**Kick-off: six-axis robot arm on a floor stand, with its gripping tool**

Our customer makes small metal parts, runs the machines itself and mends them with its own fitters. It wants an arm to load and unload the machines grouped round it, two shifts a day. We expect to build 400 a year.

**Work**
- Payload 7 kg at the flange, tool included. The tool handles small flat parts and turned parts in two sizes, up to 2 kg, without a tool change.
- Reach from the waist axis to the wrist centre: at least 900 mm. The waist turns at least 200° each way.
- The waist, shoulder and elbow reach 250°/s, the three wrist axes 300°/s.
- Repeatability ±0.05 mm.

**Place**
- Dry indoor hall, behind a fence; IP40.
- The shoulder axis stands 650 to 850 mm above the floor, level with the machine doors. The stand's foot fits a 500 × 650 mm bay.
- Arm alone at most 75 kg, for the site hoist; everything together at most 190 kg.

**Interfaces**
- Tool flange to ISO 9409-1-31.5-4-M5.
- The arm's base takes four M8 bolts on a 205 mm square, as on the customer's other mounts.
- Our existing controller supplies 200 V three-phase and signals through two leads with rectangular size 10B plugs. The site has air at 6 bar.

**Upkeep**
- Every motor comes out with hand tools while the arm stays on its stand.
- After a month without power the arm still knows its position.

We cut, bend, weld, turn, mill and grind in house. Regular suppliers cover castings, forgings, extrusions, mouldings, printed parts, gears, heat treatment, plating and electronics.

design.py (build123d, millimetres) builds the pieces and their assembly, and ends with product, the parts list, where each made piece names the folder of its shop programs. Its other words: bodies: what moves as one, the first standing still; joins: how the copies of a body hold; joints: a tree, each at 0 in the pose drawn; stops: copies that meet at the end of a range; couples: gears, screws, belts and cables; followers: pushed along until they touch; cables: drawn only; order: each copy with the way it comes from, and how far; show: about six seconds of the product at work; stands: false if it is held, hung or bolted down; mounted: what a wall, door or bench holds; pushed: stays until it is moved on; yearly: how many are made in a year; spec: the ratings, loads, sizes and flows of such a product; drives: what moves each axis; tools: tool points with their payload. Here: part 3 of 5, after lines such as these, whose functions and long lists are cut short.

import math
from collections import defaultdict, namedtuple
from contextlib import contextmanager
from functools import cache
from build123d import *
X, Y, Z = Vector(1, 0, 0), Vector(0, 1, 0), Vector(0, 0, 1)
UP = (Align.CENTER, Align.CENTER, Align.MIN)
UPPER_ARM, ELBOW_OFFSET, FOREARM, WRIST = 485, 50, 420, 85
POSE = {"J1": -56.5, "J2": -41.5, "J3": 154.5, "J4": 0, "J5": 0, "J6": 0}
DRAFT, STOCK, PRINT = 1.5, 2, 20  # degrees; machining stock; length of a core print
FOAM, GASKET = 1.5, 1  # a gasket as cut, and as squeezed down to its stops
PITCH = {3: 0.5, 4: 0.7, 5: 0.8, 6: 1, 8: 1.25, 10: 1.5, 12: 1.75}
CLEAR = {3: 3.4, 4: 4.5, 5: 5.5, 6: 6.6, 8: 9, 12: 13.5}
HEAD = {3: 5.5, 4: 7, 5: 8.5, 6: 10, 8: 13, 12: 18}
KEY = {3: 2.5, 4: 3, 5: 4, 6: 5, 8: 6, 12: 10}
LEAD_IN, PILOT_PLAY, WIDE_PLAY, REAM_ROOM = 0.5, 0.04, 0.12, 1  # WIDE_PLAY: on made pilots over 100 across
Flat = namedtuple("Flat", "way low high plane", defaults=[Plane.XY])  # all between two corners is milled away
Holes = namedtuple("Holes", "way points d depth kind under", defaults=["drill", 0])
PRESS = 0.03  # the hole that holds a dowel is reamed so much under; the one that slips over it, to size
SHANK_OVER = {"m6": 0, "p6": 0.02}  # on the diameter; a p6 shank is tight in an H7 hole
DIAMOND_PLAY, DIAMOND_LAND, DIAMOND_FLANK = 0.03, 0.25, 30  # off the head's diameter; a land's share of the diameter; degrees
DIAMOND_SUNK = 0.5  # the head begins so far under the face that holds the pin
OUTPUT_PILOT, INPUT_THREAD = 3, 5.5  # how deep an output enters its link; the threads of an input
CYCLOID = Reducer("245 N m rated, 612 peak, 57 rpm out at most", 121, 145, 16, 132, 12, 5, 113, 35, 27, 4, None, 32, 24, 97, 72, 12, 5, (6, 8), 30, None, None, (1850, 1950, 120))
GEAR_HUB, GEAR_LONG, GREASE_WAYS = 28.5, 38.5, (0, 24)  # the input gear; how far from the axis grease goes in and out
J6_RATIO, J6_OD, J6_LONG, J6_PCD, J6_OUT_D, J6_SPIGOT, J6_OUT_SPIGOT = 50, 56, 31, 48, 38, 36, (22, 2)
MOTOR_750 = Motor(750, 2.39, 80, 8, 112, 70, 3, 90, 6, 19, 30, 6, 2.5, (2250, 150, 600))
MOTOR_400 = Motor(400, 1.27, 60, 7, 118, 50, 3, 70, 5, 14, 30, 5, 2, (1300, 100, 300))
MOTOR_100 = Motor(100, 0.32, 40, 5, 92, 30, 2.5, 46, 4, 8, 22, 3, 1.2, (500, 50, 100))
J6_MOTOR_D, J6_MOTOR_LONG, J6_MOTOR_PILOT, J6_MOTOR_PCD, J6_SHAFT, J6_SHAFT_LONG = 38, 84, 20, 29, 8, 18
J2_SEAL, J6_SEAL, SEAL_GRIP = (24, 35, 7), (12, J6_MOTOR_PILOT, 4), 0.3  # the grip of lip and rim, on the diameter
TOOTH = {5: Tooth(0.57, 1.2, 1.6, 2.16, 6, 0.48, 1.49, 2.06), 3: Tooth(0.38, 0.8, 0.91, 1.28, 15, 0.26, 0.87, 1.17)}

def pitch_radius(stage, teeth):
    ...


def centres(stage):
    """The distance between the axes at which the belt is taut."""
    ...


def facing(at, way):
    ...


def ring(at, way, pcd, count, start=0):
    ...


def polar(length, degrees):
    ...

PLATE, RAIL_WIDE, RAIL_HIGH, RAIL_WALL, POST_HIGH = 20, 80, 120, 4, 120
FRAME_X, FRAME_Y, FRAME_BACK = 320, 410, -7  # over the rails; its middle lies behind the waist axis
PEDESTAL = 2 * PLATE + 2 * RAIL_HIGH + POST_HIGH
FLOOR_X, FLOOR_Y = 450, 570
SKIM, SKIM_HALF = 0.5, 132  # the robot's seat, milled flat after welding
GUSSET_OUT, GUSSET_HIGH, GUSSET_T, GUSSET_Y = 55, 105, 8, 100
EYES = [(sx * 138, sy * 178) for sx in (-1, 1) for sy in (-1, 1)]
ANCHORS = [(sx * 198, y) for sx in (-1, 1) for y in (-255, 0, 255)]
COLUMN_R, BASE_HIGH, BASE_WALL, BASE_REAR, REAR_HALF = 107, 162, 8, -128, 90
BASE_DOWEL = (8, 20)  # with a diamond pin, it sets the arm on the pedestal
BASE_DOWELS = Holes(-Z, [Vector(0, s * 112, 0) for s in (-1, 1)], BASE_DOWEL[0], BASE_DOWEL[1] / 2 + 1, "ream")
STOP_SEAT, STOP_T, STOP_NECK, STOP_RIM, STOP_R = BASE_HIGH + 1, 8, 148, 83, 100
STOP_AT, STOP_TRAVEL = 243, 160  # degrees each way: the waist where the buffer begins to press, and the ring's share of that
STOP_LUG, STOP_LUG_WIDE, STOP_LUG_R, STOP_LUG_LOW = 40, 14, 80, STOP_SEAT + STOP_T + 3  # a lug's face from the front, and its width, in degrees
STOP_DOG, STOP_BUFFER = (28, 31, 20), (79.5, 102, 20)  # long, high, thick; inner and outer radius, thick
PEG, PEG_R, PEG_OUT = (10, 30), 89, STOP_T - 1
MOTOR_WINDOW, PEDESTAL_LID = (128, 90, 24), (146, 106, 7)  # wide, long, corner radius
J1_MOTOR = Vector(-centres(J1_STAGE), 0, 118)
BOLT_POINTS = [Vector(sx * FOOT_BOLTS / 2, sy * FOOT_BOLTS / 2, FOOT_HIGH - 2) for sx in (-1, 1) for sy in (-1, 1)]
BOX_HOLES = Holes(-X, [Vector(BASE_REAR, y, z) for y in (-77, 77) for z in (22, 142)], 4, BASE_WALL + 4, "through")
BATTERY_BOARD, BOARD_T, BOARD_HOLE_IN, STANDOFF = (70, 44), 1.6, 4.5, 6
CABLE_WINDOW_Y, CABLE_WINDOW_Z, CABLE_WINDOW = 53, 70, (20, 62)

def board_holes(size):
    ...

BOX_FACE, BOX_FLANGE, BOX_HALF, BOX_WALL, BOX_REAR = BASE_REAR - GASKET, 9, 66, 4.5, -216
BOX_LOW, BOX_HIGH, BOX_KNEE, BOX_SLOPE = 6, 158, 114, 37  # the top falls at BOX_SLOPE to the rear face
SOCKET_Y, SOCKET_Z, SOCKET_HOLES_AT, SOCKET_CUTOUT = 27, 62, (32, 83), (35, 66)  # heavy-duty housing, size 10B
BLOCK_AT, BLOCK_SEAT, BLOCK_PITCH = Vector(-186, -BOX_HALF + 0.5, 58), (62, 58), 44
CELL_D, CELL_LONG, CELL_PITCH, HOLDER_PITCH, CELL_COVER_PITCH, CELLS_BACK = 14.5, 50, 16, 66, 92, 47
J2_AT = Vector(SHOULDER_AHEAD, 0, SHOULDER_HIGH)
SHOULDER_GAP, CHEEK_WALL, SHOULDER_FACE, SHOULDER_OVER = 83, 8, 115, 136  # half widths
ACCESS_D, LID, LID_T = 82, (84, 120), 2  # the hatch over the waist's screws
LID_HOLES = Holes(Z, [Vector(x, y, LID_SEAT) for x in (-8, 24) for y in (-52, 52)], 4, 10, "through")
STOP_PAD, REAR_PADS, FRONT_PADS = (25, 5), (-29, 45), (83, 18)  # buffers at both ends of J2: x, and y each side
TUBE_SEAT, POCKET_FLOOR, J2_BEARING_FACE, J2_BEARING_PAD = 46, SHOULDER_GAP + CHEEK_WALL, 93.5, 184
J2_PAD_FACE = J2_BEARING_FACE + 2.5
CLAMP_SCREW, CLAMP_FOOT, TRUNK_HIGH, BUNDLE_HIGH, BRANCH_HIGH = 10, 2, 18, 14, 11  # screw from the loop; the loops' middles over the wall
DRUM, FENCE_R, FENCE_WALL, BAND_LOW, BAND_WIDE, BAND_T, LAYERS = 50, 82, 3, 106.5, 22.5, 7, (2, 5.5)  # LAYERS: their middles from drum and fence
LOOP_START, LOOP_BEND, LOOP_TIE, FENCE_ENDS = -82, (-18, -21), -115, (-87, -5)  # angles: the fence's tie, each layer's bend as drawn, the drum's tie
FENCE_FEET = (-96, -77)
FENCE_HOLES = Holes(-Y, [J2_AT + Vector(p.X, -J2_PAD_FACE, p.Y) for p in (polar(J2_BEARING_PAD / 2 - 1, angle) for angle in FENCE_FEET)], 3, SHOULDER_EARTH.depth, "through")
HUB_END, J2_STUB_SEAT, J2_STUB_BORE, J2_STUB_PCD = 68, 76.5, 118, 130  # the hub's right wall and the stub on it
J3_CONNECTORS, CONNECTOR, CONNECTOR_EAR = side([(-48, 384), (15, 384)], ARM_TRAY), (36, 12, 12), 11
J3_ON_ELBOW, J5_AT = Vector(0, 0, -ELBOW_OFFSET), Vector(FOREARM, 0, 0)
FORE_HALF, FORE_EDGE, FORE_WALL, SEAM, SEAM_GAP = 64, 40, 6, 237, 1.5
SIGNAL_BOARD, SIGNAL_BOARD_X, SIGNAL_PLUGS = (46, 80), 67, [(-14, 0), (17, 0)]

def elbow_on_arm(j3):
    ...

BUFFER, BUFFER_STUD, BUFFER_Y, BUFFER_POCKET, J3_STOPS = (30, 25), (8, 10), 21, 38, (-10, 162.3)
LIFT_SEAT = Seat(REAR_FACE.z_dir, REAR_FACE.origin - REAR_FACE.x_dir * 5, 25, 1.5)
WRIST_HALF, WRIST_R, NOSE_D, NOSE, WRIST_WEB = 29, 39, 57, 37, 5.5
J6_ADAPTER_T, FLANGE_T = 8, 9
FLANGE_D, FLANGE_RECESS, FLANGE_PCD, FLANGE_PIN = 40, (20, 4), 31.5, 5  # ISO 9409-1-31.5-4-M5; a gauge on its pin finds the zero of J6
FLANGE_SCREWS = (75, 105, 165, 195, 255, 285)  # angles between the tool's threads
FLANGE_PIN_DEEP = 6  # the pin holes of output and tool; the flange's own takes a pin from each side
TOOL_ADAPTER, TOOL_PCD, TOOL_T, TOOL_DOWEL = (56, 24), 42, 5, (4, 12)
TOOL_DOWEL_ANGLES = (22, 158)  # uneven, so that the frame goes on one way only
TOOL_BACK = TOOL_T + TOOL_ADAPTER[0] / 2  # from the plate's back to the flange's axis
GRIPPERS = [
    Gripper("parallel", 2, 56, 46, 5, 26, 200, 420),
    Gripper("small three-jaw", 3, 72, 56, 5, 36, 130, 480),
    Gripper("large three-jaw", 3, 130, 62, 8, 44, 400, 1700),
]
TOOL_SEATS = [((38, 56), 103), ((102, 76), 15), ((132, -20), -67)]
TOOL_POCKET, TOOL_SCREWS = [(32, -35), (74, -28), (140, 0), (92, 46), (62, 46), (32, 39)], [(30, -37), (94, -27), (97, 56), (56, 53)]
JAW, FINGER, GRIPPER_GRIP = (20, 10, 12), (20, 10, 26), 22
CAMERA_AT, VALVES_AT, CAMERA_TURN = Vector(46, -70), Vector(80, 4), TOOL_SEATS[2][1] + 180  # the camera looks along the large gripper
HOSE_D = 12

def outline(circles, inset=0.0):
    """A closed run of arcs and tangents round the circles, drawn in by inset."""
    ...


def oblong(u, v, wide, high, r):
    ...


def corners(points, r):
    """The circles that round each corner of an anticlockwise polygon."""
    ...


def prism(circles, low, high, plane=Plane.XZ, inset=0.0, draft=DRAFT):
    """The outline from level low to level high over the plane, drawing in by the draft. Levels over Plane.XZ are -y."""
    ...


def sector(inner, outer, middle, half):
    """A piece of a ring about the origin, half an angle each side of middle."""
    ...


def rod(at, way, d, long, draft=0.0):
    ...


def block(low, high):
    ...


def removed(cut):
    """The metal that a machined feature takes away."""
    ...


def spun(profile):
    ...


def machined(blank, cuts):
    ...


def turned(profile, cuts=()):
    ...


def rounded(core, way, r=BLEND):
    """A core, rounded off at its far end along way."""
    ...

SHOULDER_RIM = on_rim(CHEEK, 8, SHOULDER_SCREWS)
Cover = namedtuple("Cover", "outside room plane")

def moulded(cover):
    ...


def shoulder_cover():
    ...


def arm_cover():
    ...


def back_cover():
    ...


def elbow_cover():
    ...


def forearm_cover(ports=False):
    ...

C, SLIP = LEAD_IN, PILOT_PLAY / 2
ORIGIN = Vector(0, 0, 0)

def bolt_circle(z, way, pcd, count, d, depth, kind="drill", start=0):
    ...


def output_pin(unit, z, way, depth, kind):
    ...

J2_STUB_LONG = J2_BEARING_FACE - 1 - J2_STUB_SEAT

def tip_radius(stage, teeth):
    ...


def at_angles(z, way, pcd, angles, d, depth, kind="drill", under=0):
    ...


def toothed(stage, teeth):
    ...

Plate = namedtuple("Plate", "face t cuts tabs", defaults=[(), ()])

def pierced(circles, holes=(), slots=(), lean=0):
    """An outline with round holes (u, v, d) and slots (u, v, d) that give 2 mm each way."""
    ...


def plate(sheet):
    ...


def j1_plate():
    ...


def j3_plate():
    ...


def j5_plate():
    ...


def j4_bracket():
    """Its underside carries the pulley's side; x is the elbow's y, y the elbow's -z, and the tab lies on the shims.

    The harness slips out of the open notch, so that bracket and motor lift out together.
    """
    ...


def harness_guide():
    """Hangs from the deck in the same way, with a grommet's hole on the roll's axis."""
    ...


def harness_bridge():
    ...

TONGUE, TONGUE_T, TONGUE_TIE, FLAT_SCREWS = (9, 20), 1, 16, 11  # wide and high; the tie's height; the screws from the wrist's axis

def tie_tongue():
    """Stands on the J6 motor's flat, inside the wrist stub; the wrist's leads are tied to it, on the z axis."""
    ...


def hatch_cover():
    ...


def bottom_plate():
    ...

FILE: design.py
def shoulder_lid():
    return Plate(pierced(oblong(0, 0, *LID, 8), [(p.X, p.Y, CLEAR[4]) for p in LID_HOLES.points]), LID_T)


def stop_ring():
    """Its tooth looks back, and has a round seat for the peg in each flank."""
    seat = STOP_RIM + 0.5
    with BuildSketch(mode=Mode.PRIVATE) as sketch:
        Circle(STOP_RIM)
        add(sector(STOP_RIM - 1, STOP_R, 180, 180 - STOP_TRAVEL))
        for s in (-1, 1):
            with Locations(polar(PEG_R, s * STOP_TRAVEL) + polar(PEG_R - seat - PEG[0] / 2, s * (STOP_TRAVEL - 90))):
                Circle(PEG_R - seat, mode=Mode.SUBTRACT)
        Circle(STOP_NECK / 2 + 0.5, mode=Mode.SUBTRACT)
    return Plate(sketch.face(), STOP_T)


def stop_dog():
    """Stands upright on the ring's tooth, and reaches up to the shoulder's floor, which keeps it from tipping."""
    half, high = STOP_DOG[0] / 2, STOP_DOG[1]
    return Plate(pierced([(-half, 0), (half, 0), (half, high - 3), (half - 3, high), (3 - half, high), (-half, high - 3)]), STOP_DOG[2])

def stop_buffer():
    """An arc from the dog's flank, with the dog on the x axis."""
    half = (180 - STOP_LUG - (STOP_AT - STOP_TRAVEL)) / 2
    with BuildSketch(mode=Mode.PRIVATE) as sketch:
        add(sector(*STOP_BUFFER[:2], half, half))
        Rectangle(3 * STOP_R, STOP_DOG[0], mode=Mode.SUBTRACT)
    return Plate(sketch.face(), STOP_BUFFER[2])


def floor_plate():
    return Plate(pierced(oblong(0, 0, FLOOR_X, FLOOR_Y, 10)), PLATE, [Holes(Z, [Vector(x, y, PLATE) for x, y in ANCHORS], CLEAR[12], PLATE)])


ROBOT_SEAT = Flat(Z, (-FRAME_X, -SKIM_HALF - FRAME_BACK, PLATE - SKIM), (FRAME_X, SKIM_HALF - FRAME_BACK, PLATE + 5))
ROBOT_TAPS = Holes(Z, [Vector(p.X, p.Y - FRAME_BACK, PLATE - SKIM) for p in BOLT_POINTS], 8, PLATE, "through")
ROBOT_PINS = Holes(Z, [Vector(p.Y, p.X - FRAME_BACK, PLATE - SKIM) for p in BASE_DOWELS.points], BASE_DOWEL[0], BASE_DOWEL[1] / 2, "bottom", PRESS)
EYE_TAPS = Holes(Z, [Vector(x, y, PLATE) for x, y in EYES], 10, PLATE, "through")
WINDOW_Y = J1_MOTOR.X - FRAME_BACK  # under the waist's motor
PEDESTAL_LID_TAPS = Holes(-Z, [Vector(u, v, 0) for u, v, _ in oblong(0, WINDOW_Y, *PEDESTAL_LID)], 4, 9, "tap")


def top_plate():
    window = Face(outline(oblong(0, WINDOW_Y, *MOTOR_WINDOW)))
    return Plate((pierced(oblong(0, 0, FRAME_X, FRAME_Y, 8)) - window).face(), PLATE, [ROBOT_SEAT, ROBOT_TAPS, ROBOT_PINS, EYE_TAPS, PEDESTAL_LID_TAPS])


def pedestal_lid():
    return Plate(pierced(oblong(0, WINDOW_Y, *PEDESTAL_LID), [(p.X, p.Y, CLEAR[4]) for p in PEDESTAL_LID_TAPS.points]), LID_T)


def gusset():
    with BuildSketch(mode=Mode.PRIVATE) as sketch:
        Polygon((10, 0), (GUSSET_OUT, 0), (GUSSET_OUT, GUSSET_HIGH), (0, GUSSET_HIGH), (0, 10), align=None)
        fillet(sketch.vertices().group_by(Axis.Y)[-1].sort_by(Axis.X)[-1], GUSSET_OUT - 8)
    return Plate(sketch.face(), GUSSET_T)


# The tool's frame is a closed ring, as high as the adapter is wide; it stands on the tool plate, whose back is z = 0
SEATS = [Plane(origin=(*at, TOOL_BACK), x_dir=polar(1, heading + 90), z_dir=polar(1, heading)) for at, heading in TOOL_SEATS]
MOUNT = Plane(origin=(TOOL_ADAPTER[1], 0, TOOL_BACK), x_dir=-Z, z_dir=X)
MOUNT_WALL = TOOL_POCKET[0][0] - TOOL_ADAPTER[1]


def gripper_holes(gripper):
    """Its screws, between the jaws, and its two dowels."""
    angles = (90, 270) if gripper.jaws == 2 else (60, 180, 300)
    return at_angles(0, Z, gripper.pcd, angles, 5, 10, "tap"), at_angles(0, Z, gripper.pcd, (135, 225), TOOL_DOWEL[0], TOOL_DOWEL[1] / 2, "bottom", PRESS)


def in_plane(plane, holes):
    return holes._replace(way=plane.z_dir * holes.way.Z, points=[plane.from_local_coords(p) for p in holes.points])


SEAT_HOLES = [in_plane(seat, holes) for seat, gripper in zip(SEATS, GRIPPERS) for holes in gripper_holes(gripper)]
MOUNT_HOLES = [in_plane(MOUNT, holes) for holes in (
    bolt_circle(0, -Z, TOOL_PCD, 4, CLEAR[5], MOUNT_WALL), at_angles(0, -Z, TOOL_PCD + 2, TOOL_DOWEL_ANGLES, TOOL_DOWEL[0], MOUNT_WALL + 1, "pin"),
    bolt_circle(0, -Z, FLANGE_PCD, 4, 5, MOUNT_WALL, start=45))]  # the last let a key through to the adapter's screws
TOOL_PLATE_TAPS = Holes(-Z, [Vector(x, y, TOOL_T) for x, y in TOOL_SCREWS], 4, 9, "tap")
CAMERA_HOLES, VALVE_HOLES = [CAMERA_AT + polar(s * 10, CAMERA_TURN + 90) for s in (-1, 1)], [VALVES_AT + X * s * 16 for s in (-1, 1)]


def frame_points():
    upper, front, lower = ([tuple(seat.from_local_coords((u, 0, 0)))[:2] for u in ends] for seat, ends in zip(SEATS, ((-36, 14.4), (-39, 19), (-30, 30))))
    return [(TOOL_ADAPTER[1], -44), *lower, *front, upper[0], (TOOL_ADAPTER[1], upper[1][1])]


def rounded_frame(points, inside=10.5):
    """Outside corners are eased; inside ones take a 20 mm cutter."""
    return [eased if eased[2] > 0 else hollow for eased, hollow in zip(corners(points, 3), corners(points, inside))]


def make_tool_frame():
    with BuildPart() as piece:
        with BuildSketch(Plane.XY.offset(TOOL_T)):
            add(Face(outline(rounded_frame(frame_points()))))
            add(Face(outline(corners(TOOL_POCKET, 8.5))), mode=Mode.SUBTRACT)
        extrude(amount=TOOL_ADAPTER[0])
        for holes in (*SEAT_HOLES, *MOUNT_HOLES, TOOL_PLATE_TAPS):
            add(removed(holes), mode=Mode.SUBTRACT)
    return piece.part


def tool_plate():
    """Closes the frame from behind, and carries the valves and, on a wing, the camera."""
    wing = [(TOOL_ADAPTER[1], CAMERA_AT.Y - 18), (CAMERA_AT.X + 20, CAMERA_AT.Y - 18), (CAMERA_AT.X + 20, -37.5)]
    circles = [(u, v, r - 0.5) for u, v, r in rounded_frame(wing + frame_points()[1:])]
    return Plate(pierced(circles, [(p.X, p.Y, CLEAR[4]) for p in CAMERA_HOLES + VALVE_HOLES + TOOL_PLATE_TAPS.points] + [(VALVES_AT.X, VALVES_AT.Y, HOSE_D + 3)]), TOOL_T)


NAME_PLATES = {"Name plate": (70, 36, 42), "Caution plate": (76, 20, 12)}  # wide, high, and how far up the slope


def name_plate(name):
    return Plate(pierced(oblong(0, 0, *NAME_PLATES[name][:2], 2)), 0.5)


def gasket(cover):
    """A cover's rim, laid flat."""
    rim = moulded(cover).faces().filter_by(cover.plane).filter_by(lambda f: abs(cover.plane.to_local_coords(f.center()).Z) < 0.01)
    return Plate(cover.plane.to_local_coords(rim.sort_by(SortBy.AREA)[-1]), FOAM)


SPACER = (5.3, 10, GASKET)  # washers in the box gasket's holes, which carry the screws' load


def box_gasket():
    face = pierced(oblong(0, (BOX_LOW + BOX_HIGH) / 2, 2 * REAR_HALF - 6, BOX_HIGH - BOX_LOW, 7), [(p.Y, p.Z, SPACER[1]) for p in BOX_HOLES.points])
    return Plate((face - Face(outline(oblong(0, (BOX_LOW + BOX_HIGH) / 2, 2 * BOX_HALF, BOX_HIGH - BOX_LOW - 12, 8)))).face(), FOAM)


def make_j1_motor_plate():
    return plate(j1_plate())


def make_j3_motor_plate():
    return plate(j3_plate())


def make_j4_motor_bracket():
    return plate(j4_bracket())


def make_harness_guide():
    return plate(harness_guide())


def make_j5_motor_plate():
    return plate(j5_plate())


def make_bottom_plate():
    return plate(bottom_plate())


def make_shoulder_lid():
    return plate(shoulder_lid())


def make_stop_ring():
    return plate(stop_ring())


def make_stop_dog():
    return plate(stop_dog())


def make_stop_buffer():
    return plate(stop_buffer())


def make_hatch_cover():
    return plate(hatch_cover())


def make_harness_bridge():
    return plate(harness_bridge())


def make_tie_tongue():
    return plate(tie_tongue())


def make_floor_plate():
    return plate(floor_plate())


def make_top_plate():
    return plate(top_plate())


def make_pedestal_lid():
    return plate(pedestal_lid())


def make_gusset():
    return plate(gusset())


def make_tool_plate():
    return plate(tool_plate())


def make_name_plate():
    return plate(name_plate("Name plate"))


def make_caution_plate():
    return plate(name_plate("Caution plate"))


def make_shoulder_gasket():
    return plate(gasket(shoulder_cover()))


def make_back_gasket():
    return plate(gasket(back_cover()))


def make_arm_gasket():
    return plate(gasket(arm_cover()))


def make_elbow_gasket():
    return plate(gasket(elbow_cover()))


def make_forearm_gasket():
    return plate(gasket(forearm_cover()))


def make_box_gasket():
    return plate(box_gasket())


def bare_board(size):
    return plate(Plate(pierced(oblong(0, 0, *size, 2), [(u, v, 3.2) for u, v in board_holes(size)]), BOARD_T))


def make_battery_board():
    return bare_board(BATTERY_BOARD)


def make_signal_board():
    return bare_board(SIGNAL_BOARD)


RAIL_CORNER = 8


def tube(long, mitred):
    with BuildPart() as piece:
        with BuildSketch(Plane.YZ):
            RectangleRounded(RAIL_WIDE, RAIL_HIGH, RAIL_CORNER)
            RectangleRounded(RAIL_WIDE - 2 * RAIL_WALL, RAIL_HIGH - 2 * RAIL_WALL, RAIL_CORNER - RAIL_WALL, mode=Mode.SUBTRACT)
        extrude(amount=long / 2, both=True)
        for s in (-1, 1) if mitred else ():
            split(bisect_by=Plane(origin=(s * (long - RAIL_WIDE) / 2, 0, 0), z_dir=(s, 1, 0)), keep=Keep.BOTTOM)
    return piece.part


def make_long_rail():
    return tube(FRAME_Y, True)


def make_short_rail():
    return tube(FRAME_X, True)


def make_post():
    return tube(POST_HIGH, False)


FINGER_FOOT, FINGER_POST, FINGER_GROOVE = 7, 6, 3
FINGER_HOLES = Holes(Z, [Vector(x, 0, FINGER_FOOT) for x in (10.5, 16.5)], CLEAR[3], FINGER_FOOT)


def finger_side():
    """An L with a vee across its gripping face."""
    long, _, high = FINGER
    return [(0, 0), (long, 0), (long, FINGER_FOOT), (FINGER_POST, FINGER_FOOT), (FINGER_POST, high - 3), (3, high), (0, high), (0, high - 4), (1.5, high - 4 - FINGER_GROOVE), (0, high - 4 - 2 * FINGER_GROOVE)]


def make_finger():
    with BuildPart() as piece:
        with BuildSketch(Plane.XZ) as sketch:
            Polygon(*finger_side(), align=None)
            fillet(sketch.vertices().filter_by(lambda v: (v.X, v.Y) in (finger_side()[3], finger_side()[8])), 1.6)
        extrude(amount=FINGER[1] / 2, both=True)
        add(removed(FINGER_HOLES), mode=Mode.SUBTRACT)
    return piece.part


# ================================================================ small mouldings
GUIDE_LEGS, GUIDE_DISC, GUIDE_GRIP, DRUM_WALL, TIE_SLOT = 10.5, 3, 6, 3, 6.4
BAND_FROM = BAND_LOW - J2_STUB_SEAT - J2_STUB_LONG  # over the guide's feet
DRUM_TOP = BAND_FROM + BAND_WIDE
GUIDE_FLOOR = GUIDE_LEGS + GUIDE_DISC
GUIDE_WELLS = [spun([(0, 0), (CLEAR[3] / 2, 0), (CLEAR[3] / 2 + 0.1, GUIDE_GRIP), (3.1, GUIDE_GRIP), (3.25, GUIDE_FLOOR), (0, GUIDE_FLOOR)]).moved(Pos(p)) for p in ring(ORIGIN, Z, J2_STUB_PCD, 4, 45)]


def loop_guide_moulding():
    """Stands on the shoulder stub, over the J2 motor's end, and turns with the arm. The harness dives through its notch."""
    parting = Plane.XY.offset(GUIDE_LEGS)
    with BuildPart() as guide:
        with BuildSketch(parting):
            Circle(J2_STUB_PCD / 2 + 6)
            add(Face(outline(oblong(-66, -2, 72, 44, 10))), mode=Mode.SUBTRACT)
        extrude(amount=GUIDE_DISC)
        with BuildSketch(parting):
            with PolarLocations(J2_STUB_PCD / 2, 4, 45):
                Circle(5)
        extrude(amount=-GUIDE_LEGS, taper=DRAFT)
        add(rod(Z * GUIDE_FLOOR, Z, DRUM, DRUM_TOP - GUIDE_FLOOR, 0.6))
        add(rod(Z * GUIDE_FLOOR, Z, DRUM - 2 * DRUM_WALL, DRUM_TOP - GUIDE_FLOOR, -0.6), mode=Mode.SUBTRACT)
        add(GUIDE_WELLS, mode=Mode.SUBTRACT)
    window = prism(oblong(DRUM / 2 + (BAND_T - DRUM_WALL) / 2, 0, DRUM_WALL + BAND_T + 4, TIE_SLOT, 0.5), GUIDE_LEGS - 0.5, BAND_FROM, Plane.XY)  # under the drum's wall and the band, for the tie
    return Cover(guide.part, window.rotate(Axis.Z, LOOP_TIE), parting)


def make_loop_guide():
    return moulded(loop_guide_moulding())


FENCE_EAR = 3


def make_loop_fence():
    """Stands on the pad round the shoulder's bearing, which is z = 0; the band rests on its ledge."""
    low, feet = BAND_LOW - J2_PAD_FACE, [(p.X - J2_AT.X, p.Z - J2_AT.Z) for p in FENCE_HOLES.points]
    arc = lambda inner, outer, ends, more=0: sector(inner, outer, sum(ends) / 2, (ends[1] - ends[0]) / 2 + more)
    with BuildPart() as fence:
        extrude(arc(FENCE_R, FENCE_R + FENCE_WALL, FENCE_ENDS), low + BAND_WIDE, dir=Z)
        extrude(Plane.XY.offset(low - 0.5) * arc(FENCE_R - BAND_T, FENCE_R + 1, (LOOP_START, FENCE_ENDS[1])), -GUIDE_DISC, dir=Z)
        extrude(arc(FENCE_R, J2_BEARING_PAD / 2 + 3, FENCE_FEET, 3), FENCE_EAR, dir=Z)
        with Locations(*feet):
            Hole(CLEAR[3] / 2, FENCE_EAR)
        with Locations(*[(x - J2_AT.X, z - J2_AT.Z) for x, z in SHOULDER_RIM]):  # room for the bosses of the cover's screws
            Cylinder(7.4, 80, mode=Mode.SUBTRACT)
        with Locations(Rot(0, 0, LOOP_START) * Pos(FENCE_R, 0, low)):
            Box(20, TIE_SLOT, GUIDE_DISC + 1, align=(Align.CENTER, Align.CENTER, Align.MAX), mode=Mode.SUBTRACT)
    return fence.part


CELL_ROOM, CELL_COVER_WALL, CELL_COVER_EAR = (80, 54, 18), 2, 2.5


def battery_cover():
    (long, wide, high), wall = CELL_ROOM, CELL_COVER_WALL
    rim = oblong(0, 0, long + 2 * wall, wide + 2 * wall, 5)
    with BuildPart() as outside:
        add(rounded(prism(rim, 0, high + wall, Plane.XY), Z, 1 + wall))
        with BuildSketch():
            SlotCenterToCenter(CELL_COVER_PITCH, 10)
        extrude(amount=CELL_COVER_EAR)
        with GridLocations(CELL_COVER_PITCH, 0, 2, 1):
            Hole(CLEAR[3] / 2)
    return Cover(outside.part, rounded(prism(rim, -0.5, high, Plane.XY, inset=wall), Z, 1), Plane.XY)


def make_battery_cover():
    return moulded(battery_cover())


# ================================================================ bought parts
def thread(male, d, start, end, pitch=None):
    return {"male": male, "d": d, "pitch": pitch or PITCH[d], "from": [round(v, 3) for v in Vector(start)], "to": [round(v, 3) for v in Vector(end)]}


def tapped(*groups):
    return [thread(False, h.d, p, p - h.way * h.depth) for h in groups for p in h.points]


def socket(z, across, deep):
    with BuildSketch(Plane.XY.offset(z), mode=Mode.PRIVATE) as sketch:
        RegularPolygon(across / 2, 6, major_radius=False)
    return Solid.extrude(Plane.XY.offset(z) * sketch.sketch_local.face(), -Z * deep)


KEY_ROOM = 0.2


def keyway(motor, along=Align.CENTER):
    return Box(motor.shaft / 2 + motor.key_high + KEY_ROOM, motor.key, 80, align=(Align.MIN, Align.CENTER, along), mode=Mode.SUBTRACT)


def make_cap_screw(m, long):
    return spun([(0, -long), (m / 2, -long, 0.12 * m), (m / 2, 0), (HEAD[m] / 2, 0), (HEAD[m] / 2, m, 0.1 * m), (0, m)]).cut(socket(m, KEY[m], 0.55 * m))


def make_button_screw(m, long):
    return spun([(0, -long), (m / 2, -long, 0.12 * m), (m / 2, 0), (0.95 * m, 0), (0.95 * m, 0.1 * m), (0.75 * m, 0.38 * m), (0.42 * m, 0.55 * m), (0, 0.55 * m)]).cut(socket(0.55 * m, KEY[m] - 0.5, 0.35 * m))


def make_set_screw(m, long):
    return spun([(0, -long), (m / 2, -long, 0.12 * m), (m / 2, 0), (0, 0)]).cut(socket(0, m / 2, 0.45 * m))


def make_reducer_housing(unit):
    """Circular spline, outer ring of the crossed roller bearing and input cover; its flange seats on z = 0."""
    r, top, gap = unit.body / 2, unit.out - unit.proud, 0.45
    return turned([(unit.shaft / 2 + gap, -unit.depth), (r, -unit.depth, 0.8), (r, 0), (unit.od / 2, 0), (unit.od / 2, unit.flange, C), (r, unit.flange), (r, top, 0.8), (unit.out_d / 2 + gap, top), (unit.out_d / 2 + gap, 2), (unit.shaft / 2 + gap, 2)],
                  [bolt_circle(unit.flange, Z, unit.pcd, unit.screws, CLEAR[unit.m], unit.flange)])


def output_holes(unit):
    return [bolt_circle(unit.out, Z, unit.out_pcd, unit.out_n, unit.out_m, 1.5 * unit.out_m + 1.5), output_pin(unit, unit.out, Z, unit.dowel[1], "ream")]


def input_holes(unit):
    return bolt_circle(-unit.low, -Z, unit.in_pcd, 6, unit.in_m, INPUT_THREAD)


def make_reducer_output(unit, spigot=None, edge=0.3):
    bore = unit.shaft / 2 + 0.45
    face = [(spigot[0] / 2, unit.out), (spigot[0] / 2, unit.out + spigot[1], 0.3), (bore, unit.out + spigot[1])] if spigot else [(bore, unit.out, C)]
    return turned([(bore, 2.3), (unit.out_d / 2, 2.3, C), (unit.out_d / 2, unit.out, edge), *face], output_holes(unit))


def make_reducer_input(unit):
    return turned([(unit.bore / 2, -unit.low), (unit.in_d / 2, -unit.low, 0.3), (unit.in_d / 2, -unit.depth - 0.4), (unit.shaft / 2, -unit.depth - 0.4), (unit.shaft / 2, unit.out + 1, C), (unit.bore / 2, unit.out + 1)], [input_holes(unit)])


def make_cycloid_case():
    """The ring of pins, with both main bearings and the output's seal; its flange seats on z = 0."""
    unit = CYCLOID
    r, bore, top = unit.body / 2, unit.out_d / 2 + 0.45, unit.out - unit.proud
    return turned([(bore, -unit.depth), (r, -unit.depth, 0.8), (r, 0), (unit.od / 2, 0), (unit.od / 2, unit.flange, C), (r, unit.flange), (r, top, 0.8), (bore, top)],
                  [bolt_circle(unit.flange, Z, unit.pcd, unit.screws, CLEAR[unit.m], unit.flange)])


def make_cycloid_carrier():
    unit = CYCLOID
    mesh, step = unit.shaft / 2 + 0.5, GEAR_HUB - GEAR_LONG + 1
    return turned([(unit.bore / 2, -unit.depth, C), (unit.out_d / 2, -unit.depth), (unit.out_d / 2, unit.out, 0.3), (mesh, unit.out), (mesh, step), (unit.bore / 2, step)],
                  [*output_holes(unit), Holes(Z, [Vector(GREASE_WAYS[1], 0, unit.out)], 5, unit.out + unit.depth)])


def make_cycloid_input_gear():
    """Its teeth end at z = 0, under the screw that draws it against the motor shaft's collar."""
    hub, bore, floor = CYCLOID.in_d / 2, MOTOR_750.shaft / 2, MOTOR_750.shaft_long - SHAFT_COLLAR + 1 - GEAR_LONG
    with BuildPart() as gear:
        add(turned([(bore, -GEAR_LONG, 0.3), (hub, -GEAR_LONG, C), (hub, GEAR_HUB - GEAR_LONG, C), (CYCLOID.shaft / 2, GEAR_HUB - GEAR_LONG), (CYCLOID.shaft / 2, 0, 1), (CLEAR[8] / 2, 0), (CLEAR[8] / 2, floor), (bore, floor)]))
        with Locations((0, 0, floor)):
            keyway(MOTOR_750, Align.MAX)
    return gear.part


J6_CAM_D, J6_CAM_LONG, J6_HOUSING, J6_SCREW_GRIP, J6_WASHER = 26, 11, J6_LONG - 3, 15.5, (3.2, 12, 1.5)
J6_OUT_HOLES, J6_OUT_PIN = at_angles(J6_LONG, Z, FLANGE_PCD, FLANGE_SCREWS, 3, 8), bolt_circle(J6_LONG, Z, FLANGE_PCD, 1, FLANGE_PIN, FLANGE_PIN_DEEP, "ream")
J6_SHAFT_END = Holes(Z, [Z * J6_SHAFT_LONG], 3, 7)
J6_MOTOR_HOLES = bolt_circle(0, Z, J6_MOTOR_PCD, 4, 3, 5.5)


def make_j6_reducer_housing():
    cam, out = J6_CAM_D / 2 + 0.45, J6_OUT_D / 2 + 0.45
    return turned([(cam, -1.2), (J6_SPIGOT / 2, -1.2, 0.3), (J6_SPIGOT / 2, 0), (J6_OD / 2, 0, C), (J6_OD / 2, J6_HOUSING, C), (out, J6_HOUSING), (out, J6_CAM_LONG), (cam, J6_CAM_LONG)],
                  [bolt_circle(J6_HOUSING, Z, J6_PCD, 8, 6, J6_HOUSING - J6_SCREW_GRIP, start=22.5), bolt_circle(J6_HOUSING, Z, J6_PCD, 8, CLEAR[3], J6_HOUSING, start=22.5)])


def make_j6_reducer_output():
    low, bore, (spigot, high) = J6_CAM_LONG + 0.3, J6_WASHER[1] / 2 + 1, J6_OUT_SPIGOT
    return turned([(bore, low), (J6_OUT_D / 2, low), (J6_OUT_D / 2, J6_LONG, 0.3), (spigot / 2, J6_LONG), (spigot / 2, J6_LONG + high, 0.3), (bore, J6_LONG + high)], [J6_OUT_HOLES, J6_OUT_PIN])


def make_j6_wave_generator():
    with BuildPart() as cam:
        add(turned([(J6_SHAFT / 2, 0), (J6_CAM_D / 2, 0, C), (J6_CAM_D / 2, J6_CAM_LONG, C), (J6_SHAFT / 2, J6_CAM_LONG)]))
        keyway(MOTOR_100)
    return cam.part


def rotor_profile(frame, long, shaft, shaft_long, gap=0.0):
    """Shaft, magnet drum and brake disc; with gap, the room for them."""
    r, drum, disc = shaft / 2 + gap, 0.26 * frame + gap, 0.33 * frame + gap
    z = [-0.14 * long + gap, -0.55 * long - gap, -0.66 * long + gap, -0.70 * long - gap, -0.92 * long - gap]
    return [(0, shaft_long + gap), (0, z[4]), (r, z[4]), (r, z[3]), (disc, z[3]), (disc, z[2]), (r, z[2]), (r, z[1]), (drum, z[1]), (drum, z[0]), (r, z[0]), (r, shaft_long + gap, 0.4)]


BRAKE_FROM, ENCODER_FROM = 0.6, 0.82  # shares of a motor's length


def motor_sockets(motor):
    """Where the power and the encoder lead enter, and which way. The largest motor's power socket is angled; J3's motor has glands in its end."""
    if motor == MOTOR_400:
        return [(Vector(-8, s * 13, -motor.long - 6), Z) for s in (1, -1)]
    power, encoder = (Vector(motor.frame / 2, 0, -share * motor.long) for share in (0.72, 0.91))
    return [(power + Vector(4.5, -7, 0), Y) if motor == MOTOR_750 else (power, -X), (encoder, -X)]


def socket_size(motor):
    """The wrist's plugs are small enough to pass the J4 cable tube."""
    return (10, 8) if motor == MOTOR_100 else (14, 12)


def make_motor_case(motor):
    """Flange, stator and brake; the flange's face is z = 0."""
    stator, brake = BRAKE_FROM * motor.long, ENCODER_FROM * motor.long
    with BuildPart() as case:
        with BuildSketch():
            RectangleRounded(motor.frame, motor.frame, 0.07 * motor.frame)
        extrude(amount=-stator)
        with BuildSketch(Plane.XY.offset(-motor.flange)):
            with PolarLocations(motor.pcd / 2 + 10, 4, 45):
                SlotCenterToCenter(20, HEAD[motor.m] + 1.5)
        extrude(amount=-motor.long, mode=Mode.SUBTRACT)
        add([rod(ORIGIN, Z, motor.pilot, motor.spigot), rod(-Z * stator, -Z, motor.pcd - HEAD[motor.m] - 4, brake - stator)])
        if motor != MOTOR_400:
            with Locations((motor.frame / 2 - 10, 0, motor_sockets(motor)[0][0].Z)):
                Box(19 if motor == MOTOR_750 else 10, *socket_size(motor), align=(Align.MIN, Align.CENTER, Align.CENTER))
        if motor == MOTOR_750:  # the seat of the shaft seal
            add([rod(Z * motor.spigot, -Z, *J2_SEAL[1:]), rod(Z * motor.spigot, -Z, J2_SEAL[0] + 0.6, J2_SEAL[2] + 1.3)], mode=Mode.SUBTRACT)
        add(removed(bolt_circle(0, Z, motor.pcd, 4, CLEAR[motor.m], motor.flange, start=45)), mode=Mode.SUBTRACT)
        add(spun(rotor_profile(motor.frame, motor.long, motor.shaft, motor.shaft_long, 0.3)), mode=Mode.SUBTRACT)
    return case.part


def make_motor_encoder(motor):
    r = (motor.pcd - HEAD[motor.m]) / 2 - 3
    with BuildPart() as cap:
        add(spun([(0, -motor.long), (r, -motor.long, 2), (r, -ENCODER_FROM * motor.long), (0, -ENCODER_FROM * motor.long)]))
        if motor == MOTOR_400:
            add([rod(at, way, 9, 7) for at, way in motor_sockets(motor)])
        else:
            with Locations(motor_sockets(motor)[1][0]):
                Box(12, 10, 8, align=(Align.MAX, Align.CENTER, Align.CENTER))
        add(spun(rotor_profile(motor.frame, motor.long, motor.shaft, motor.shaft_long, 0.3)), mode=Mode.SUBTRACT)
    return cap.part


def keyed_rotor(motor, frame, long, shaft_long, key_from):
    with BuildPart() as rotor:
        add(spun(rotor_profile(frame, long, motor.shaft, shaft_long)))
        add(block((motor.shaft / 2 - 1.5, -motor.key / 2, key_from), (motor.shaft / 2 + motor.key_high, motor.key / 2, shaft_long - 1)))
    return rotor.part


SHAFT_COLLAR, SHAFT_END = 5.5, Holes(Z, [Z * MOTOR_750.shaft_long], 8, 16)


def make_motor_rotor(motor):
    if motor != MOTOR_750:
        return keyed_rotor(motor, motor.frame, motor.long, motor.shaft_long, motor.spigot + 2)
    collar = rod(Z * SHAFT_COLLAR, -Z, J2_SEAL[0], SHAFT_COLLAR - motor.spigot + J2_SEAL[2] + 1)
    return machined(keyed_rotor(motor, motor.frame, motor.long, motor.shaft_long, SHAFT_COLLAR).fuse(collar), [SHAFT_END])


def make_washer(bore, outer, t):
    return turned([(bore / 2, 0), (outer / 2, 0), (outer / 2, t), (bore / 2, t)])


def make_shaft_seal(shaft, outer, wide):
    """Its back is z = 0, and its lip looks toward the grease."""
    r, rim = shaft / 2, (outer + SEAL_GRIP) / 2
    return turned([(r + 0.6, 0), (rim, 0, 0.3), (rim, wide, 0.3), (rim - 1.2, wide), (rim - 1.2, 1.2), (r + 1.6, 1.2), (r + 1.6, 0.85 * wide), (r + 0.5, 0.85 * wide), (r - SEAL_GRIP / 2, 0.65 * wide)])


J6_FLAT = J6_MOTOR_D / 2 - 3  # faces the stub, and has the threads for the earth's lug and the tie tongue
J6_FLAT_HOLES = Holes(X, [Vector(J6_FLAT, 0, s * FLAT_SCREWS - NOSE) for s in (-1, 1)], 3, 5)


def make_j6_motor_case():
    r = J6_MOTOR_D / 2
    with BuildPart() as case:
        add(turned([(0, -J6_MOTOR_LONG), (r, -J6_MOTOR_LONG, 2), (r, 0, C), (J6_MOTOR_PILOT / 2, 0), (J6_MOTOR_PILOT / 2, 2, 0.3), (0, 2)], [J6_MOTOR_HOLES, J6_FLAT_HOLES]))
        add(block((J6_FLAT, -8, -NOSE - 16), (r, 8, -NOSE + 16)), mode=Mode.SUBTRACT)
        add(spun(rotor_profile(J6_MOTOR_D, J6_MOTOR_LONG, J6_SHAFT, J6_SHAFT_LONG, 0.3)), mode=Mode.SUBTRACT)
    return case.part


def make_j6_motor_rotor():
    """A washer and an end screw clamp the wave generator against its collar."""
    collar = rod(Z * J6_ADAPTER_T, -Z, J6_SEAL[0], J6_ADAPTER_T - 2.3)
    return machined(keyed_rotor(MOTOR_100, J6_MOTOR_D, J6_MOTOR_LONG, J6_SHAFT_LONG, J6_ADAPTER_T + 1).fuse(collar), [J6_SHAFT_END])


def pulley_screw(stage):
    """The set screw's hole: its floor on the key, and its mouth. The belt's middle is z = 0."""
    z = -stage.wide / 2 - 1.5 - stage.hub_long / 2
    return Vector(stage.motor.shaft / 2 + stage.motor.key_high, 0, z), Vector(stage.hub_d / 2, 0, z)


def make_pulley(stage):
    half, tip, bore = stage.wide / 2 + 0.5, tip_radius(stage, stage.pulley_teeth), stage.motor.shaft / 2
    low = -half - 1 - stage.hub_long
    with BuildPart() as pulley:
        extrude(toothed(stage, stage.pulley_teeth), half, both=True)
        add([rod(Z * half * s, Z * s, 2 * tip + 5, 1) for s in (-1, 1)] + [rod(Z * low, Z, stage.hub_d, stage.hub_long)])
        Cylinder(bore, 80, mode=Mode.SUBTRACT)
        keyway(stage.motor)
        add(rod(pulley_screw(stage)[1], -X, stage.set_screw[0], stage.hub_d / 2), mode=Mode.SUBTRACT)
    return pulley.part


def belt_lean(stage):
    return math.asin((pitch_radius(stage, stage.wheel_teeth) - pitch_radius(stage, stage.pulley_teeth)) / centres(stage))


def belt_point(stage, s, h):
    """s along the loop, clockwise from the top of the wheel at the origin, and h outside the pitch line; the pulley lies on x."""
    r1, r2, c, a = pitch_radius(stage, stage.wheel_teeth), pitch_radius(stage, stage.pulley_teeth), centres(stage), belt_lean(stage)
    run, wrap = c * math.cos(a), r2 * (math.pi - 2 * a)
    if s < run:
        return (r1 + h) * math.sin(a) + s * math.cos(a), (r1 + h) * math.cos(a) - s * math.sin(a)
    if s < run + wrap:
        t = math.pi / 2 - a - (s - run) / r2
        return c + (r2 + h) * math.cos(t), (r2 + h) * math.sin(t)
    if s < 2 * run + wrap:
        s -= run + wrap
        return c + (r2 + h) * math.sin(a) - s * math.cos(a), -(r2 + h) * math.cos(a) - s * math.sin(a)
    t = a - math.pi / 2 - (s - 2 * run - wrap) / r1
    return (r1 + h) * math.cos(t), (r1 + h) * math.sin(t)


def belt_phases(stage):
    """The angles at which a groove of the wheel and of the pulley takes a tooth."""
    a, run = belt_lean(stage), centres(stage) * math.cos(belt_lean(stage))
    first = (math.ceil(run / stage.pitch) + 0.5) * stage.pitch - run
    return math.degrees(math.pi / 2 - a + stage.pitch / 2 / pitch_radius(stage, stage.wheel_teeth)), math.degrees(math.pi / 2 - a - first / pitch_radius(stage, stage.pulley_teeth))


def make_belt(stage):
    tooth = TOOTH[stage.pitch]
    crown = [polar(tooth.round, angle) + Y * (tooth.high - tooth.round) for angle in (180, 135, 90, 45, 0)]
    flank = [(-1.18 * tooth.round, 0), *[(p.X, p.Y) for p in crown], (1.18 * tooth.round, 0)]
    inside = [belt_point(stage, (k + 0.5) * stage.pitch + u, -tooth.land + 0.03 - v) for k in range(stage.belt_teeth) for u, v in flank]
    back = outline([(0, 0, pitch_radius(stage, stage.wheel_teeth)), (centres(stage), 0, pitch_radius(stage, stage.pulley_teeth))], -tooth.back)
    with BuildPart() as belt:
        extrude(Face(back, [Wire.make_polygon(inside)]), stage.wide / 2, dir=Z, both=True)
    return belt.part


def bearing_ring(bearing, bore, outer):
    """A ring with the balls' groove."""
    pitch = (bearing.bore + bearing.outer) / 2
    with BuildPart() as race:
        with BuildSketch(Plane.XZ):
            with Locations(((bore + outer) / 4, bearing.wide / 2)):
                Rectangle((outer - bore) / 2, bearing.wide)
            chamfer(vertices(), bearing.wide * 0.04)
            with Locations((pitch / 2, bearing.wide / 2)):
                Circle(bearing.ball * 0.52, mode=Mode.SUBTRACT)
        revolve(axis=Axis.Z)
    return race.part


def make_bearing_outer_ring(bearing):
    return bearing_ring(bearing, (bearing.bore + bearing.outer) / 2 + bearing.ball * 0.6, bearing.outer)


def make_bearing_inner_ring(bearing):
    return bearing_ring(bearing, bearing.bore, (bearing.bore + bearing.outer) / 2 - bearing.ball * 0.6)


def make_bearing_balls(bearing):
    r = (bearing.bore + bearing.outer) / 4
    with BuildPart() as balls:
        with BuildSketch(Plane.XZ):  # the cage, open towards the bottom
            with Locations((r, bearing.wide / 2 + bearing.ball * 0.2)):
                Rectangle(bearing.ball * 0.35, bearing.ball * 0.8)
        revolve(axis=Axis.Z)
        with Locations((0, 0, bearing.wide / 2)):
            with PolarLocations(r, bearing.balls):
                Sphere(bearing.ball / 2)
    return balls.part


def hexagon(z0, z1, across):
    return socket(z1, across, z1 - z0)


ANCHOR_OUT = 40  # only what stands over the floor is drawn


def make_floor_anchor():
    return turned([(0, 0), (6, 0), (6, ANCHOR_OUT, 1), (0, ANCHOR_OUT)])


def make_anchor_nut():
    return hexagon(0, 10.8, 18).cut(rod(ORIGIN, Z, 12, 10.8))


def make_standoff():
    return hexagon(0, STANDOFF, 5.5).fuse(rod(ORIGIN, -Z, 3, 6)).cut(rod(Z * STANDOFF, -Z, 3, 5))


def make_eye_bolt():
    with BuildPart() as bolt:
        add(spun([(0, -17), (5, -17, 1), (5, 0), (12.5, 0), (12.5, 4), (7, 9), (0, 9)]))
        with Locations(Location((0, 0, 23), (90, 0, 0))):
            Torus(17.5, 5)
    return bolt.part


SOCKET_FLANGE, SOCKET_HIGH, SOCKET_BODY, INSERT_DEEP, HOOD_HIGH, GLAND = 4, 26, (43, 73), 14, 50, (27, 24)

def make_socket():
    """Bulkhead housing with its insert and side latches; z = 0 lies on the panel."""
    flat = Plane.XY
    with BuildPart() as housing:
        add([prism(oblong(0, 0, SOCKET_BODY[0], 93, 5), 0, SOCKET_FLANGE, flat, draft=0), prism(oblong(0, 0, *SOCKET_BODY, 5), 0, SOCKET_HIGH, flat, draft=0)])
        add([prism(oblong(0, 0, 33, 62, 4), -INSERT_DEEP, SOCKET_HIGH + 8, flat, draft=0)])
        add([block((s * 21 - 1.5 + s * 2, y - 6, 12), (s * 21 + 1.5 + s * 2, y + 6, SOCKET_HIGH + 14)) for s in (-1, 1) for y in (-20, 20)])
        with GridLocations(*SOCKET_HOLES_AT, 2, 2):
            Hole(CLEAR[4] / 2, 6)
    return housing.part


def make_plug():
    with BuildPart() as hood:
        add(prism(oblong(0, 0, SOCKET_BODY[0] - 0.2, SOCKET_BODY[1], 6), 0, 16, Plane.XY, draft=0))
        add(Solid.make_loft([Plane.XY.offset(z) * outline(oblong(0, 0, w, h, 7)) for z, w, h in ((16, 41, 70), (HOOD_HIGH, 37, 52))]))
        add([hexagon(HOOD_HIGH, HOOD_HIGH + 6, GLAND[0] + 3), hexagon(HOOD_HIGH + 9, HOOD_HIGH + 18, GLAND[0] + 3), rod(Z * HOOD_HIGH, Z, GLAND[0], GLAND[1])])
        add(prism(oblong(0, 0, 33.2, 62.2, 4), 0, 8.2, Plane.XY, draft=0), mode=Mode.SUBTRACT)
    return hood.part


BLOCK_T = 13


def make_air_block():
    with BuildPart() as body:
        with BuildSketch():
            RectangleRounded(BLOCK_SEAT[0] - 8, BLOCK_SEAT[1], 3)
        extrude(amount=BLOCK_T)
        with Locations(Location((8 - BLOCK_SEAT[0] / 2, 0, BLOCK_T / 2), (0, -90, 0))):
            with GridLocations(0, 13, 1, 4):
                Cylinder(4.5, 9, align=UP)
                Cylinder(2, 20, mode=Mode.SUBTRACT)
        with GridLocations(0, BLOCK_PITCH, 1, 2):
            Hole(CLEAR[3] / 2)
    return body.part


HOLDER_T = 2


def make_cell_holder():
    with BuildPart() as holder:
        Box(HOLDER_PITCH + 8, 12, HOLDER_T, align=UP)
        Box(CELL_LONG + 4, 3 * CELL_PITCH + 3, HOLDER_T + 12, align=UP)
        with Locations(Location((0, 0, HOLDER_T + CELL_D / 2), (0, 90, 0))):
            with GridLocations(0, CELL_PITCH, 1, 3):
                Cylinder(CELL_D / 2, CELL_LONG, mode=Mode.SUBTRACT)
        with Locations((0, 0, HOLDER_T + CELL_D / 2)):
            with GridLocations(0, CELL_PITCH, 1, 3):
                Box(CELL_LONG, CELL_D - 0.8, 20, align=UP, mode=Mode.SUBTRACT)
        with GridLocations(HOLDER_PITCH, 0, 2, 1):
            Hole(CLEAR[3] / 2)
    return holder.part


def make_cell():
    return turned([(0, -CELL_LONG / 2), (CELL_D / 2, -CELL_LONG / 2, 0.8), (CELL_D / 2, CELL_LONG / 2, 0.8), (0, CELL_LONG / 2)])


CLIP_HIGH = 13


def make_cable_clip():
    with BuildPart() as clip:
        Cylinder(8, 2, align=UP)
        Box(10, 8, 6, align=UP)
        with Locations(Location((0, 0, CLIP_HIGH), (0, 90, 0))):
            Cylinder(HOSE_D / 2 + 3, 10)
            Cylinder(HOSE_D / 2 + 0.6, 12, mode=Mode.SUBTRACT)
    return clip.part


# Inside the arm the leads have no jackets: each is a greased set of twisted, fine-stranded ETFE cores, rated for 360 degrees a metre
# and for flexing at 7.5 diameters. Power: three phases, earth and the brake's pair; J2's earth and brake make a set of their own.
# A lead lies against the outside of the wrist's bundle, or round that against the outside of the trunk, at its angle.
TRUNK_D, BUNDLE_D, BRANCH_D, J1_LEAD, TUBE = 18, 11, 6, 7, 4
Lead = namedtuple("Lead", "d colour within angle")
LEADS = {
    "J2 power": Lead(3.5, "orange", TRUNK_D, 150), "J2 brake": Lead(3, "orange", TRUNK_D, 210), "J3 power": Lead(3.5, "orange", TRUNK_D, 30),
    "J4 power": Lead(3, "orange", TRUNK_D, 270), "J5 power": Lead(3, "orange", BUNDLE_D, 222), "J6 power": Lead(3, "orange", BUNDLE_D, 318),
    "air 1": Lead(TUBE, "blue", BUNDLE_D, 54), "air 2": Lead(TUBE, "blue", BUNDLE_D, 126), "earth": Lead(2.5, "yellow", BUNDLE_D, 0),
    "J2 encoder": Lead(2.5, "green", TRUNK_D, 180), "J3 encoder": Lead(2.5, "green", TRUNK_D, 330), "J4 encoder": Lead(2.5, "green", TRUNK_D, 90),
    "J5 encoder": Lead(2.5, "green", BUNDLE_D, 180), "J6 encoder": Lead(2.5, "green", 2.5, 0), "signal": Lead(3, "grey", BUNDLE_D, 270),
}
BAND = [  # the two layers of the J2 loop, from the cover inward; the first bends at 26.5, the second at 23
    ["J2 encoder", "J2 power", "J5 encoder", "air 2", "J4 encoder", "air 1", "J3 power"],
    ["J2 brake", "J5 power", "J4 power", "signal", "J6 encoder", "J6 power", "earth", "J3 encoder"],
]
BRANCH = {"J6 power": 60, "earth": 180, "J6 encoder": 300}  # the wrist's own leads, and their angles


def row(leads, web):
    """Where each lead lies in a row, as (distance from the row's middle, d)."""
    sizes = list(leads.values())
    return {name: (sum(sizes[:k]) + k * web + d / 2 - (sum(sizes) + web * (len(sizes) - 1)) / 2, d) for k, (name, d) in enumerate(leads.items())}


def sizes_of(names):
    return {name: LEADS[name].d for name in names}


POWER_ROW = row({"J1 power": J1_LEAD} | sizes_of(list(LEADS)[:9]), 2)  # in the windows' grommets, from the bottom up
SIGNAL_ROW = row(sizes_of(list(LEADS)[:8:-1]) | {"J1 encoder": LEADS["J2 encoder"].d}, 4)


def make_harness_clamp(d, high):
    """A loop on a post, with a foot for one M4 screw; the leads run along x."""
    with BuildPart() as clamp:
        with BuildSketch():
            with Locations((CLAMP_SCREW / 2 + 1, 0)):
                RectangleRounded(CLAMP_SCREW + 8, 10, 2)
            with Locations((CLAMP_SCREW, 0)):
                Circle(CLEAR[4] / 2, mode=Mode.SUBTRACT)
        extrude(amount=CLAMP_FOOT)
        Box(5, min(8, d), high - d / 2, align=UP)
        with Locations(Location((0, 0, high), (0, 90, 0))):
            Cylinder(d / 2 + 2.5, 5)
            Cylinder(d / 2, 6, mode=Mode.SUBTRACT)
    return clamp.part


def make_window_grommet(leads):
    """Grips the row of leads in a window of the base, whose outer face is z = 0."""
    (wide, high), flat = CABLE_WINDOW, Plane.XY
    with BuildPart() as grommet:
        add(prism(oblong(0, 0, wide, high, 8), -BASE_WALL - 0.2, 0, flat, draft=0))
        add(prism(oblong(0, 0, wide, high + 6, 8), 0, 2, flat, draft=0))
        add(prism(oblong(0, 0, wide, high + 1.6, 8), -BASE_WALL - 0.2, -BASE_WALL - 2.5, flat, draft=25))
        add([rod((0, v, -20), Z, d + 0.1, 40) for v, d in leads.values()], mode=Mode.SUBTRACT)
    return grommet.part


def make_grommet(hole, t, wall):
    r = hole / 2
    return turned([(r - wall, wall, 0.4), (r + wall, wall, 0.6), (r + wall, 0), (r, 0), (r, -t), (r + wall, -t), (r + wall, -t - wall, 0.6), (r - wall, -t - wall, 0.4)])


def make_tie(path, wide):
    with BuildPart() as tie:
        extrude(Face(outline(path, -1), [outline(path)]), wide / 2, both=True)
    return tie.part


def make_loop_tie():
    """Round the band and the wall of drum or fence; y runs up from the band's inner edge."""
    return make_tie(oblong(0, BAND_WIDE / 2, BAND_T + FENCE_WALL, BAND_WIDE, 0.3), 4.8)


def make_wrist_tie():
    corners_at = BRANCH_D / 2 + TONGUE_T - 0.3
    return make_tie([(0, 0, BRANCH_D / 2), (corners_at, -TONGUE[0] / 2, 0.3), (corners_at, TONGUE[0] / 2, 0.3)], 2.5)


def make_connector():
    """A latched pair in line along x, with an ear for one M4 screw."""
    long, wide, high = CONNECTOR
    with BuildPart() as pair:
        Box(long / 2, wide, high, align=(Align.MIN, Align.CENTER, Align.MIN))
        with Locations((0, 0, 1)):
            Box(long, wide - 2, high - 2, align=UP)
        with Locations((-3, 0, high - 1)):
            Box(14, 4, 3, align=UP)
        with BuildSketch():
            with Locations((0, CONNECTOR_EAR / 2 + 2)):
                RectangleRounded(10, CONNECTOR_EAR + 4, 2)
            with Locations((0, CONNECTOR_EAR)):
                Circle(CLEAR[4] / 2, mode=Mode.SUBTRACT)
        extrude(amount=CLAMP_FOOT)
    return pair.part


def make_buffer():
    """On a steel foot, whose stud points to -z."""
    (d, high), (m, long) = BUFFER, BUFFER_STUD
    return turned([(0, -long), (m / 2, -long, 1), (m / 2, 0), (d / 2, 0), (d / 2, high, 1), (0, high)])


def make_thread_plug():
    return spun([(0, -10), (5, -10, 1), (5, 0), (9, 0), (9, LIFT_SEAT.depth, 0.5), (0, LIFT_SEAT.depth)]).cut(socket(LIFT_SEAT.depth, 5, 5))


def make_hole_plug():
    r = CLEAR[6] / 2
    return turned([(0, 1.5), (4.5, 1.5, 0.5), (4.5, 0), (r + 0.2, 0), (r + 0.2, 1 - CHEEK_WALL, 0.8), (0, 1 - CHEEK_WALL)])


LUG_T, LUG_END = 0.8, Vector(18, 0, 2.5)


def make_earth_lug():
    with BuildPart() as lug:
        with BuildSketch():
            Circle(4.25)
            Rectangle(9, 3.4, align=(Align.MIN, Align.CENTER))
            Circle(2.15, mode=Mode.SUBTRACT)
        extrude(amount=LUG_T)
        add(rod(LUG_END, -X, 4.9, 10.5))
    return lug.part


UPRIGHT_END = Vector(7.5, 0, 7)


def make_upright_lug():
    with BuildPart() as lug:
        with BuildSketch():
            Circle(3.2)
            Rectangle(UPRIGHT_END.X, 3, align=(Align.MIN, Align.CENTER))
            Circle(1.6, mode=Mode.SUBTRACT)
        extrude(amount=LUG_T)
        add(rod(UPRIGHT_END, -Z, 4, UPRIGHT_END.Z))
    return lug.part


def make_stop_pad():
    return turned([(0, 0), (STOP_PAD[0] / 2, 0), (STOP_PAD[0] / 2, STOP_PAD[1], 1), (0, STOP_PAD[1])])


def make_blanking_grommet(hole, wall=FORE_WALL):
    """Snaps over a wall whose outer face is z = 0."""
    r = hole / 2
    return turned([(0, 1.8), (r + 2, 1.8, 0.6), (r + 2, 0.3), (r, 0.3), (r, -wall - 0.2), (r + 0.8, -wall - 0.2), (r - 1, -wall - 2.5), (r - 2.5, -wall - 2.5), (r - 2.5, 0), (0, 0)])


def make_bulkhead_fitting(bore):
    """M8 x 1 through the wall, whose outer face is z = 0."""
    return hexagon(0, 4, 11).fuse(rod(-Z * 9, Z, 8, 9), rod(Z * 4, Z, 9.5, 7)).cut(rod(Z * 3, Z, bore, 9))


def make_thin_nut():
    return hexagon(0, 4, 13).cut(rod(ORIGIN, Z, 8, 4))


def make_dowel(d, long):
    return turned([(0, 0), (d / 2, 0, 0.08 * d), (d / 2, long, 0.08 * d), (0, long)])


def make_diamond_pin(pin):
    """z = 0 is the face that it stands out of; the head's lands lie along y."""
    shank, head, foot, edge = (pin.d + SHANK_OVER[pin.fit]) / 2, (pin.d - DIAMOND_PLAY) / 2, pin.proud - pin.long, 0.08 * pin.d
    land, flank = DIAMOND_LAND * pin.d / 2, math.tan(math.radians(DIAMOND_FLANK))
    tip = math.sqrt(head**2 - land**2) + land / flank
    with BuildPart() as piece:
        add(turned([(0, foot), (shank, foot, edge), (shank, -DIAMOND_SUNK), (head, -DIAMOND_SUNK), (head, pin.proud, LEAD_IN), (0, pin.proud)]))
        with BuildSketch(Plane.XY.offset(-DIAMOND_SUNK)):
            Circle(pin.d)
            Polygon((tip * flank, 0), (0, tip), (-tip * flank, 0), (0, -tip), align=None, mode=Mode.SUBTRACT)
        extrude(amount=pin.long, mode=Mode.SUBTRACT)
    return piece.part


JAW_SUNK = 7


def jaw_start(gripper):
    return gripper.d / 2 - JAW[0] - gripper.stroke - (1.5 if gripper.jaws == 2 else 3)


def jaw_shape(long, play=0.0):
    """A tee that runs along x, with the gripper's top at z = 0."""
    half = JAW[1] / 2 + play
    return block((0, -half, -JAW_SUNK - play), (long, half, JAW[2] - JAW_SUNK)).fuse(block((0, -half - 2, -JAW_SUNK - play), (long, half + 2, 3 - JAW_SUNK + play)))


JAW_HOLES = Holes(Z, [Vector(p.X, 0, JAW[2] - JAW_SUNK) for p in FINGER_HOLES.points], 3, 6.5)


def gripper_mounting(gripper):
    """Counterbored from the front for its screws, and reamed from the back for its dowels."""
    taps, pins = gripper_holes(gripper)
    return [Holes(Z, [p + Z * GRIPPER_GRIP for p in taps.points], CLEAR[5], GRIPPER_GRIP), Holes(Z, [p + Z * gripper.high for p in taps.points], 9.5, gripper.high - GRIPPER_GRIP, "counterbore"),
            pins._replace(way=-Z, depth=pins.depth + 0.5, under=0)]


def gripper_port(gripper):
    return Vector(0, (20 if gripper.jaws == 2 else gripper.d / 2), 14)


def make_gripper_body(gripper):
    r = gripper.d / 2
    with BuildPart() as body:
        if gripper.jaws == 2:
            add(prism(oblong(0, 0, gripper.d, 40, 4), 0, gripper.high, Plane.XY, draft=0))
        else:
            add(spun([(0, 0), (r, 0, 2), (r, 0.5 * gripper.high), (r - 2, 0.5 * gripper.high + 1), (r - 2, 0.6 * gripper.high), (r, 0.6 * gripper.high + 1), (r, gripper.high, 1.5), (0, gripper.high)]))
        with Locations((0, 0, gripper.high)):
            with PolarLocations(jaw_start(gripper), gripper.jaws):
                add(jaw_shape(JAW[0] + gripper.stroke, 0.04), mode=Mode.SUBTRACT)
    return machined(body.part, gripper_mounting(gripper))


def make_gripper_jaw():
    return machined(jaw_shape(JAW[0]), [JAW_HOLES])


VALVE_TAPS = Holes(-Z, [p - VALVES_AT for p in VALVE_HOLES], 4, 8)
CAMERA_TAPS = Holes(-Z, [(p - CAMERA_AT).rotate(Axis.Z, -CAMERA_TURN) for p in CAMERA_HOLES], 4, 8)
VALVES_HIGH, VALVE_GLAND, VALVE_PLUGS = 52, 20, 27


def make_valve_block():
    with BuildPart() as valves:
        Box(42, 34, 22, align=UP)
        with GridLocations(13, 0, 3, 1):
            Box(11, 30, VALVES_HIGH, align=UP)
        with Locations((VALVE_PLUGS, 0, 0)):
            Box(12, 30, VALVES_HIGH, align=UP)  # the housing of its plugs
        add(rod(ORIGIN, -Z, HOSE_D + 2, VALVE_GLAND))
        add(removed(VALVE_TAPS), mode=Mode.SUBTRACT)
    return valves.part


def make_camera():
    with BuildPart() as camera:
        add(prism(oblong(0, 0, 30, 36, 3), 0, 46, Plane.XY, draft=0))
        add(spun([(0, 0), (13, 0), (13, 14), (14.5, 15), (14.5, 26, 1), (11, 26), (10, 23), (0, 24)]).moved(facing((-15, 0, 28), -X).location))
        add(removed(CAMERA_TAPS), mode=Mode.SUBTRACT)
    return camera.part


FLOOR = Location()
STAND = Pos(0, FRAME_BACK, 0)
FRAMES = {"floor": FLOOR, "base": Pos(0, 0, PEDESTAL - SKIM) * Rot(0, 0, 90)}
FRAMES["shoulder"] = FRAMES["base"] * Rot(0, 0, POSE["J1"])
FRAMES["upper arm"] = FRAMES["shoulder"] * Pos(J2_AT) * Rot(0, POSE["J2"], 0)
FRAMES["elbow"] = FRAMES["upper arm"] * elbow_on_arm(POSE["J3"])
FRAMES["forearm"] = FRAMES["elbow"] * Rot(POSE["J4"], 0, 0)
FRAMES["wrist"] = FRAMES["forearm"] * Pos(J5_AT) * Rot(0, POSE["J5"], 0)
FRAMES["tool"] = FRAMES["wrist"] * Pos(WRIST, 0, 0) * Rot(POSE["J6"], 0, 0)
BASE_AT, SHOULDER_AT, ARM_AT, ELBOW_AT, FORE_AT, WRIST_AT, TOOL_AT = list(FRAMES.values())[1:]


def point(frame, p=ORIGIN):
    return [round(v, 4) for v in (frame * Pos(Vector(p))).position]


def heading(frame, way=Z):
    return [round(v, 6) for v in (frame * Pos(Vector(way).normalized())).position - frame.position]


def on(frame, at, way, spin=0):
    return frame * facing(at, way).location * Rot(0, 0, spin)


# ================================================================ every copy, in the order in which it goes in
PLACES, BODIES, ORDER = defaultdict(list), defaultdict(list), [[]]
JOINS, JOINTS, COUPLES, DRIVES = [], [], [], []
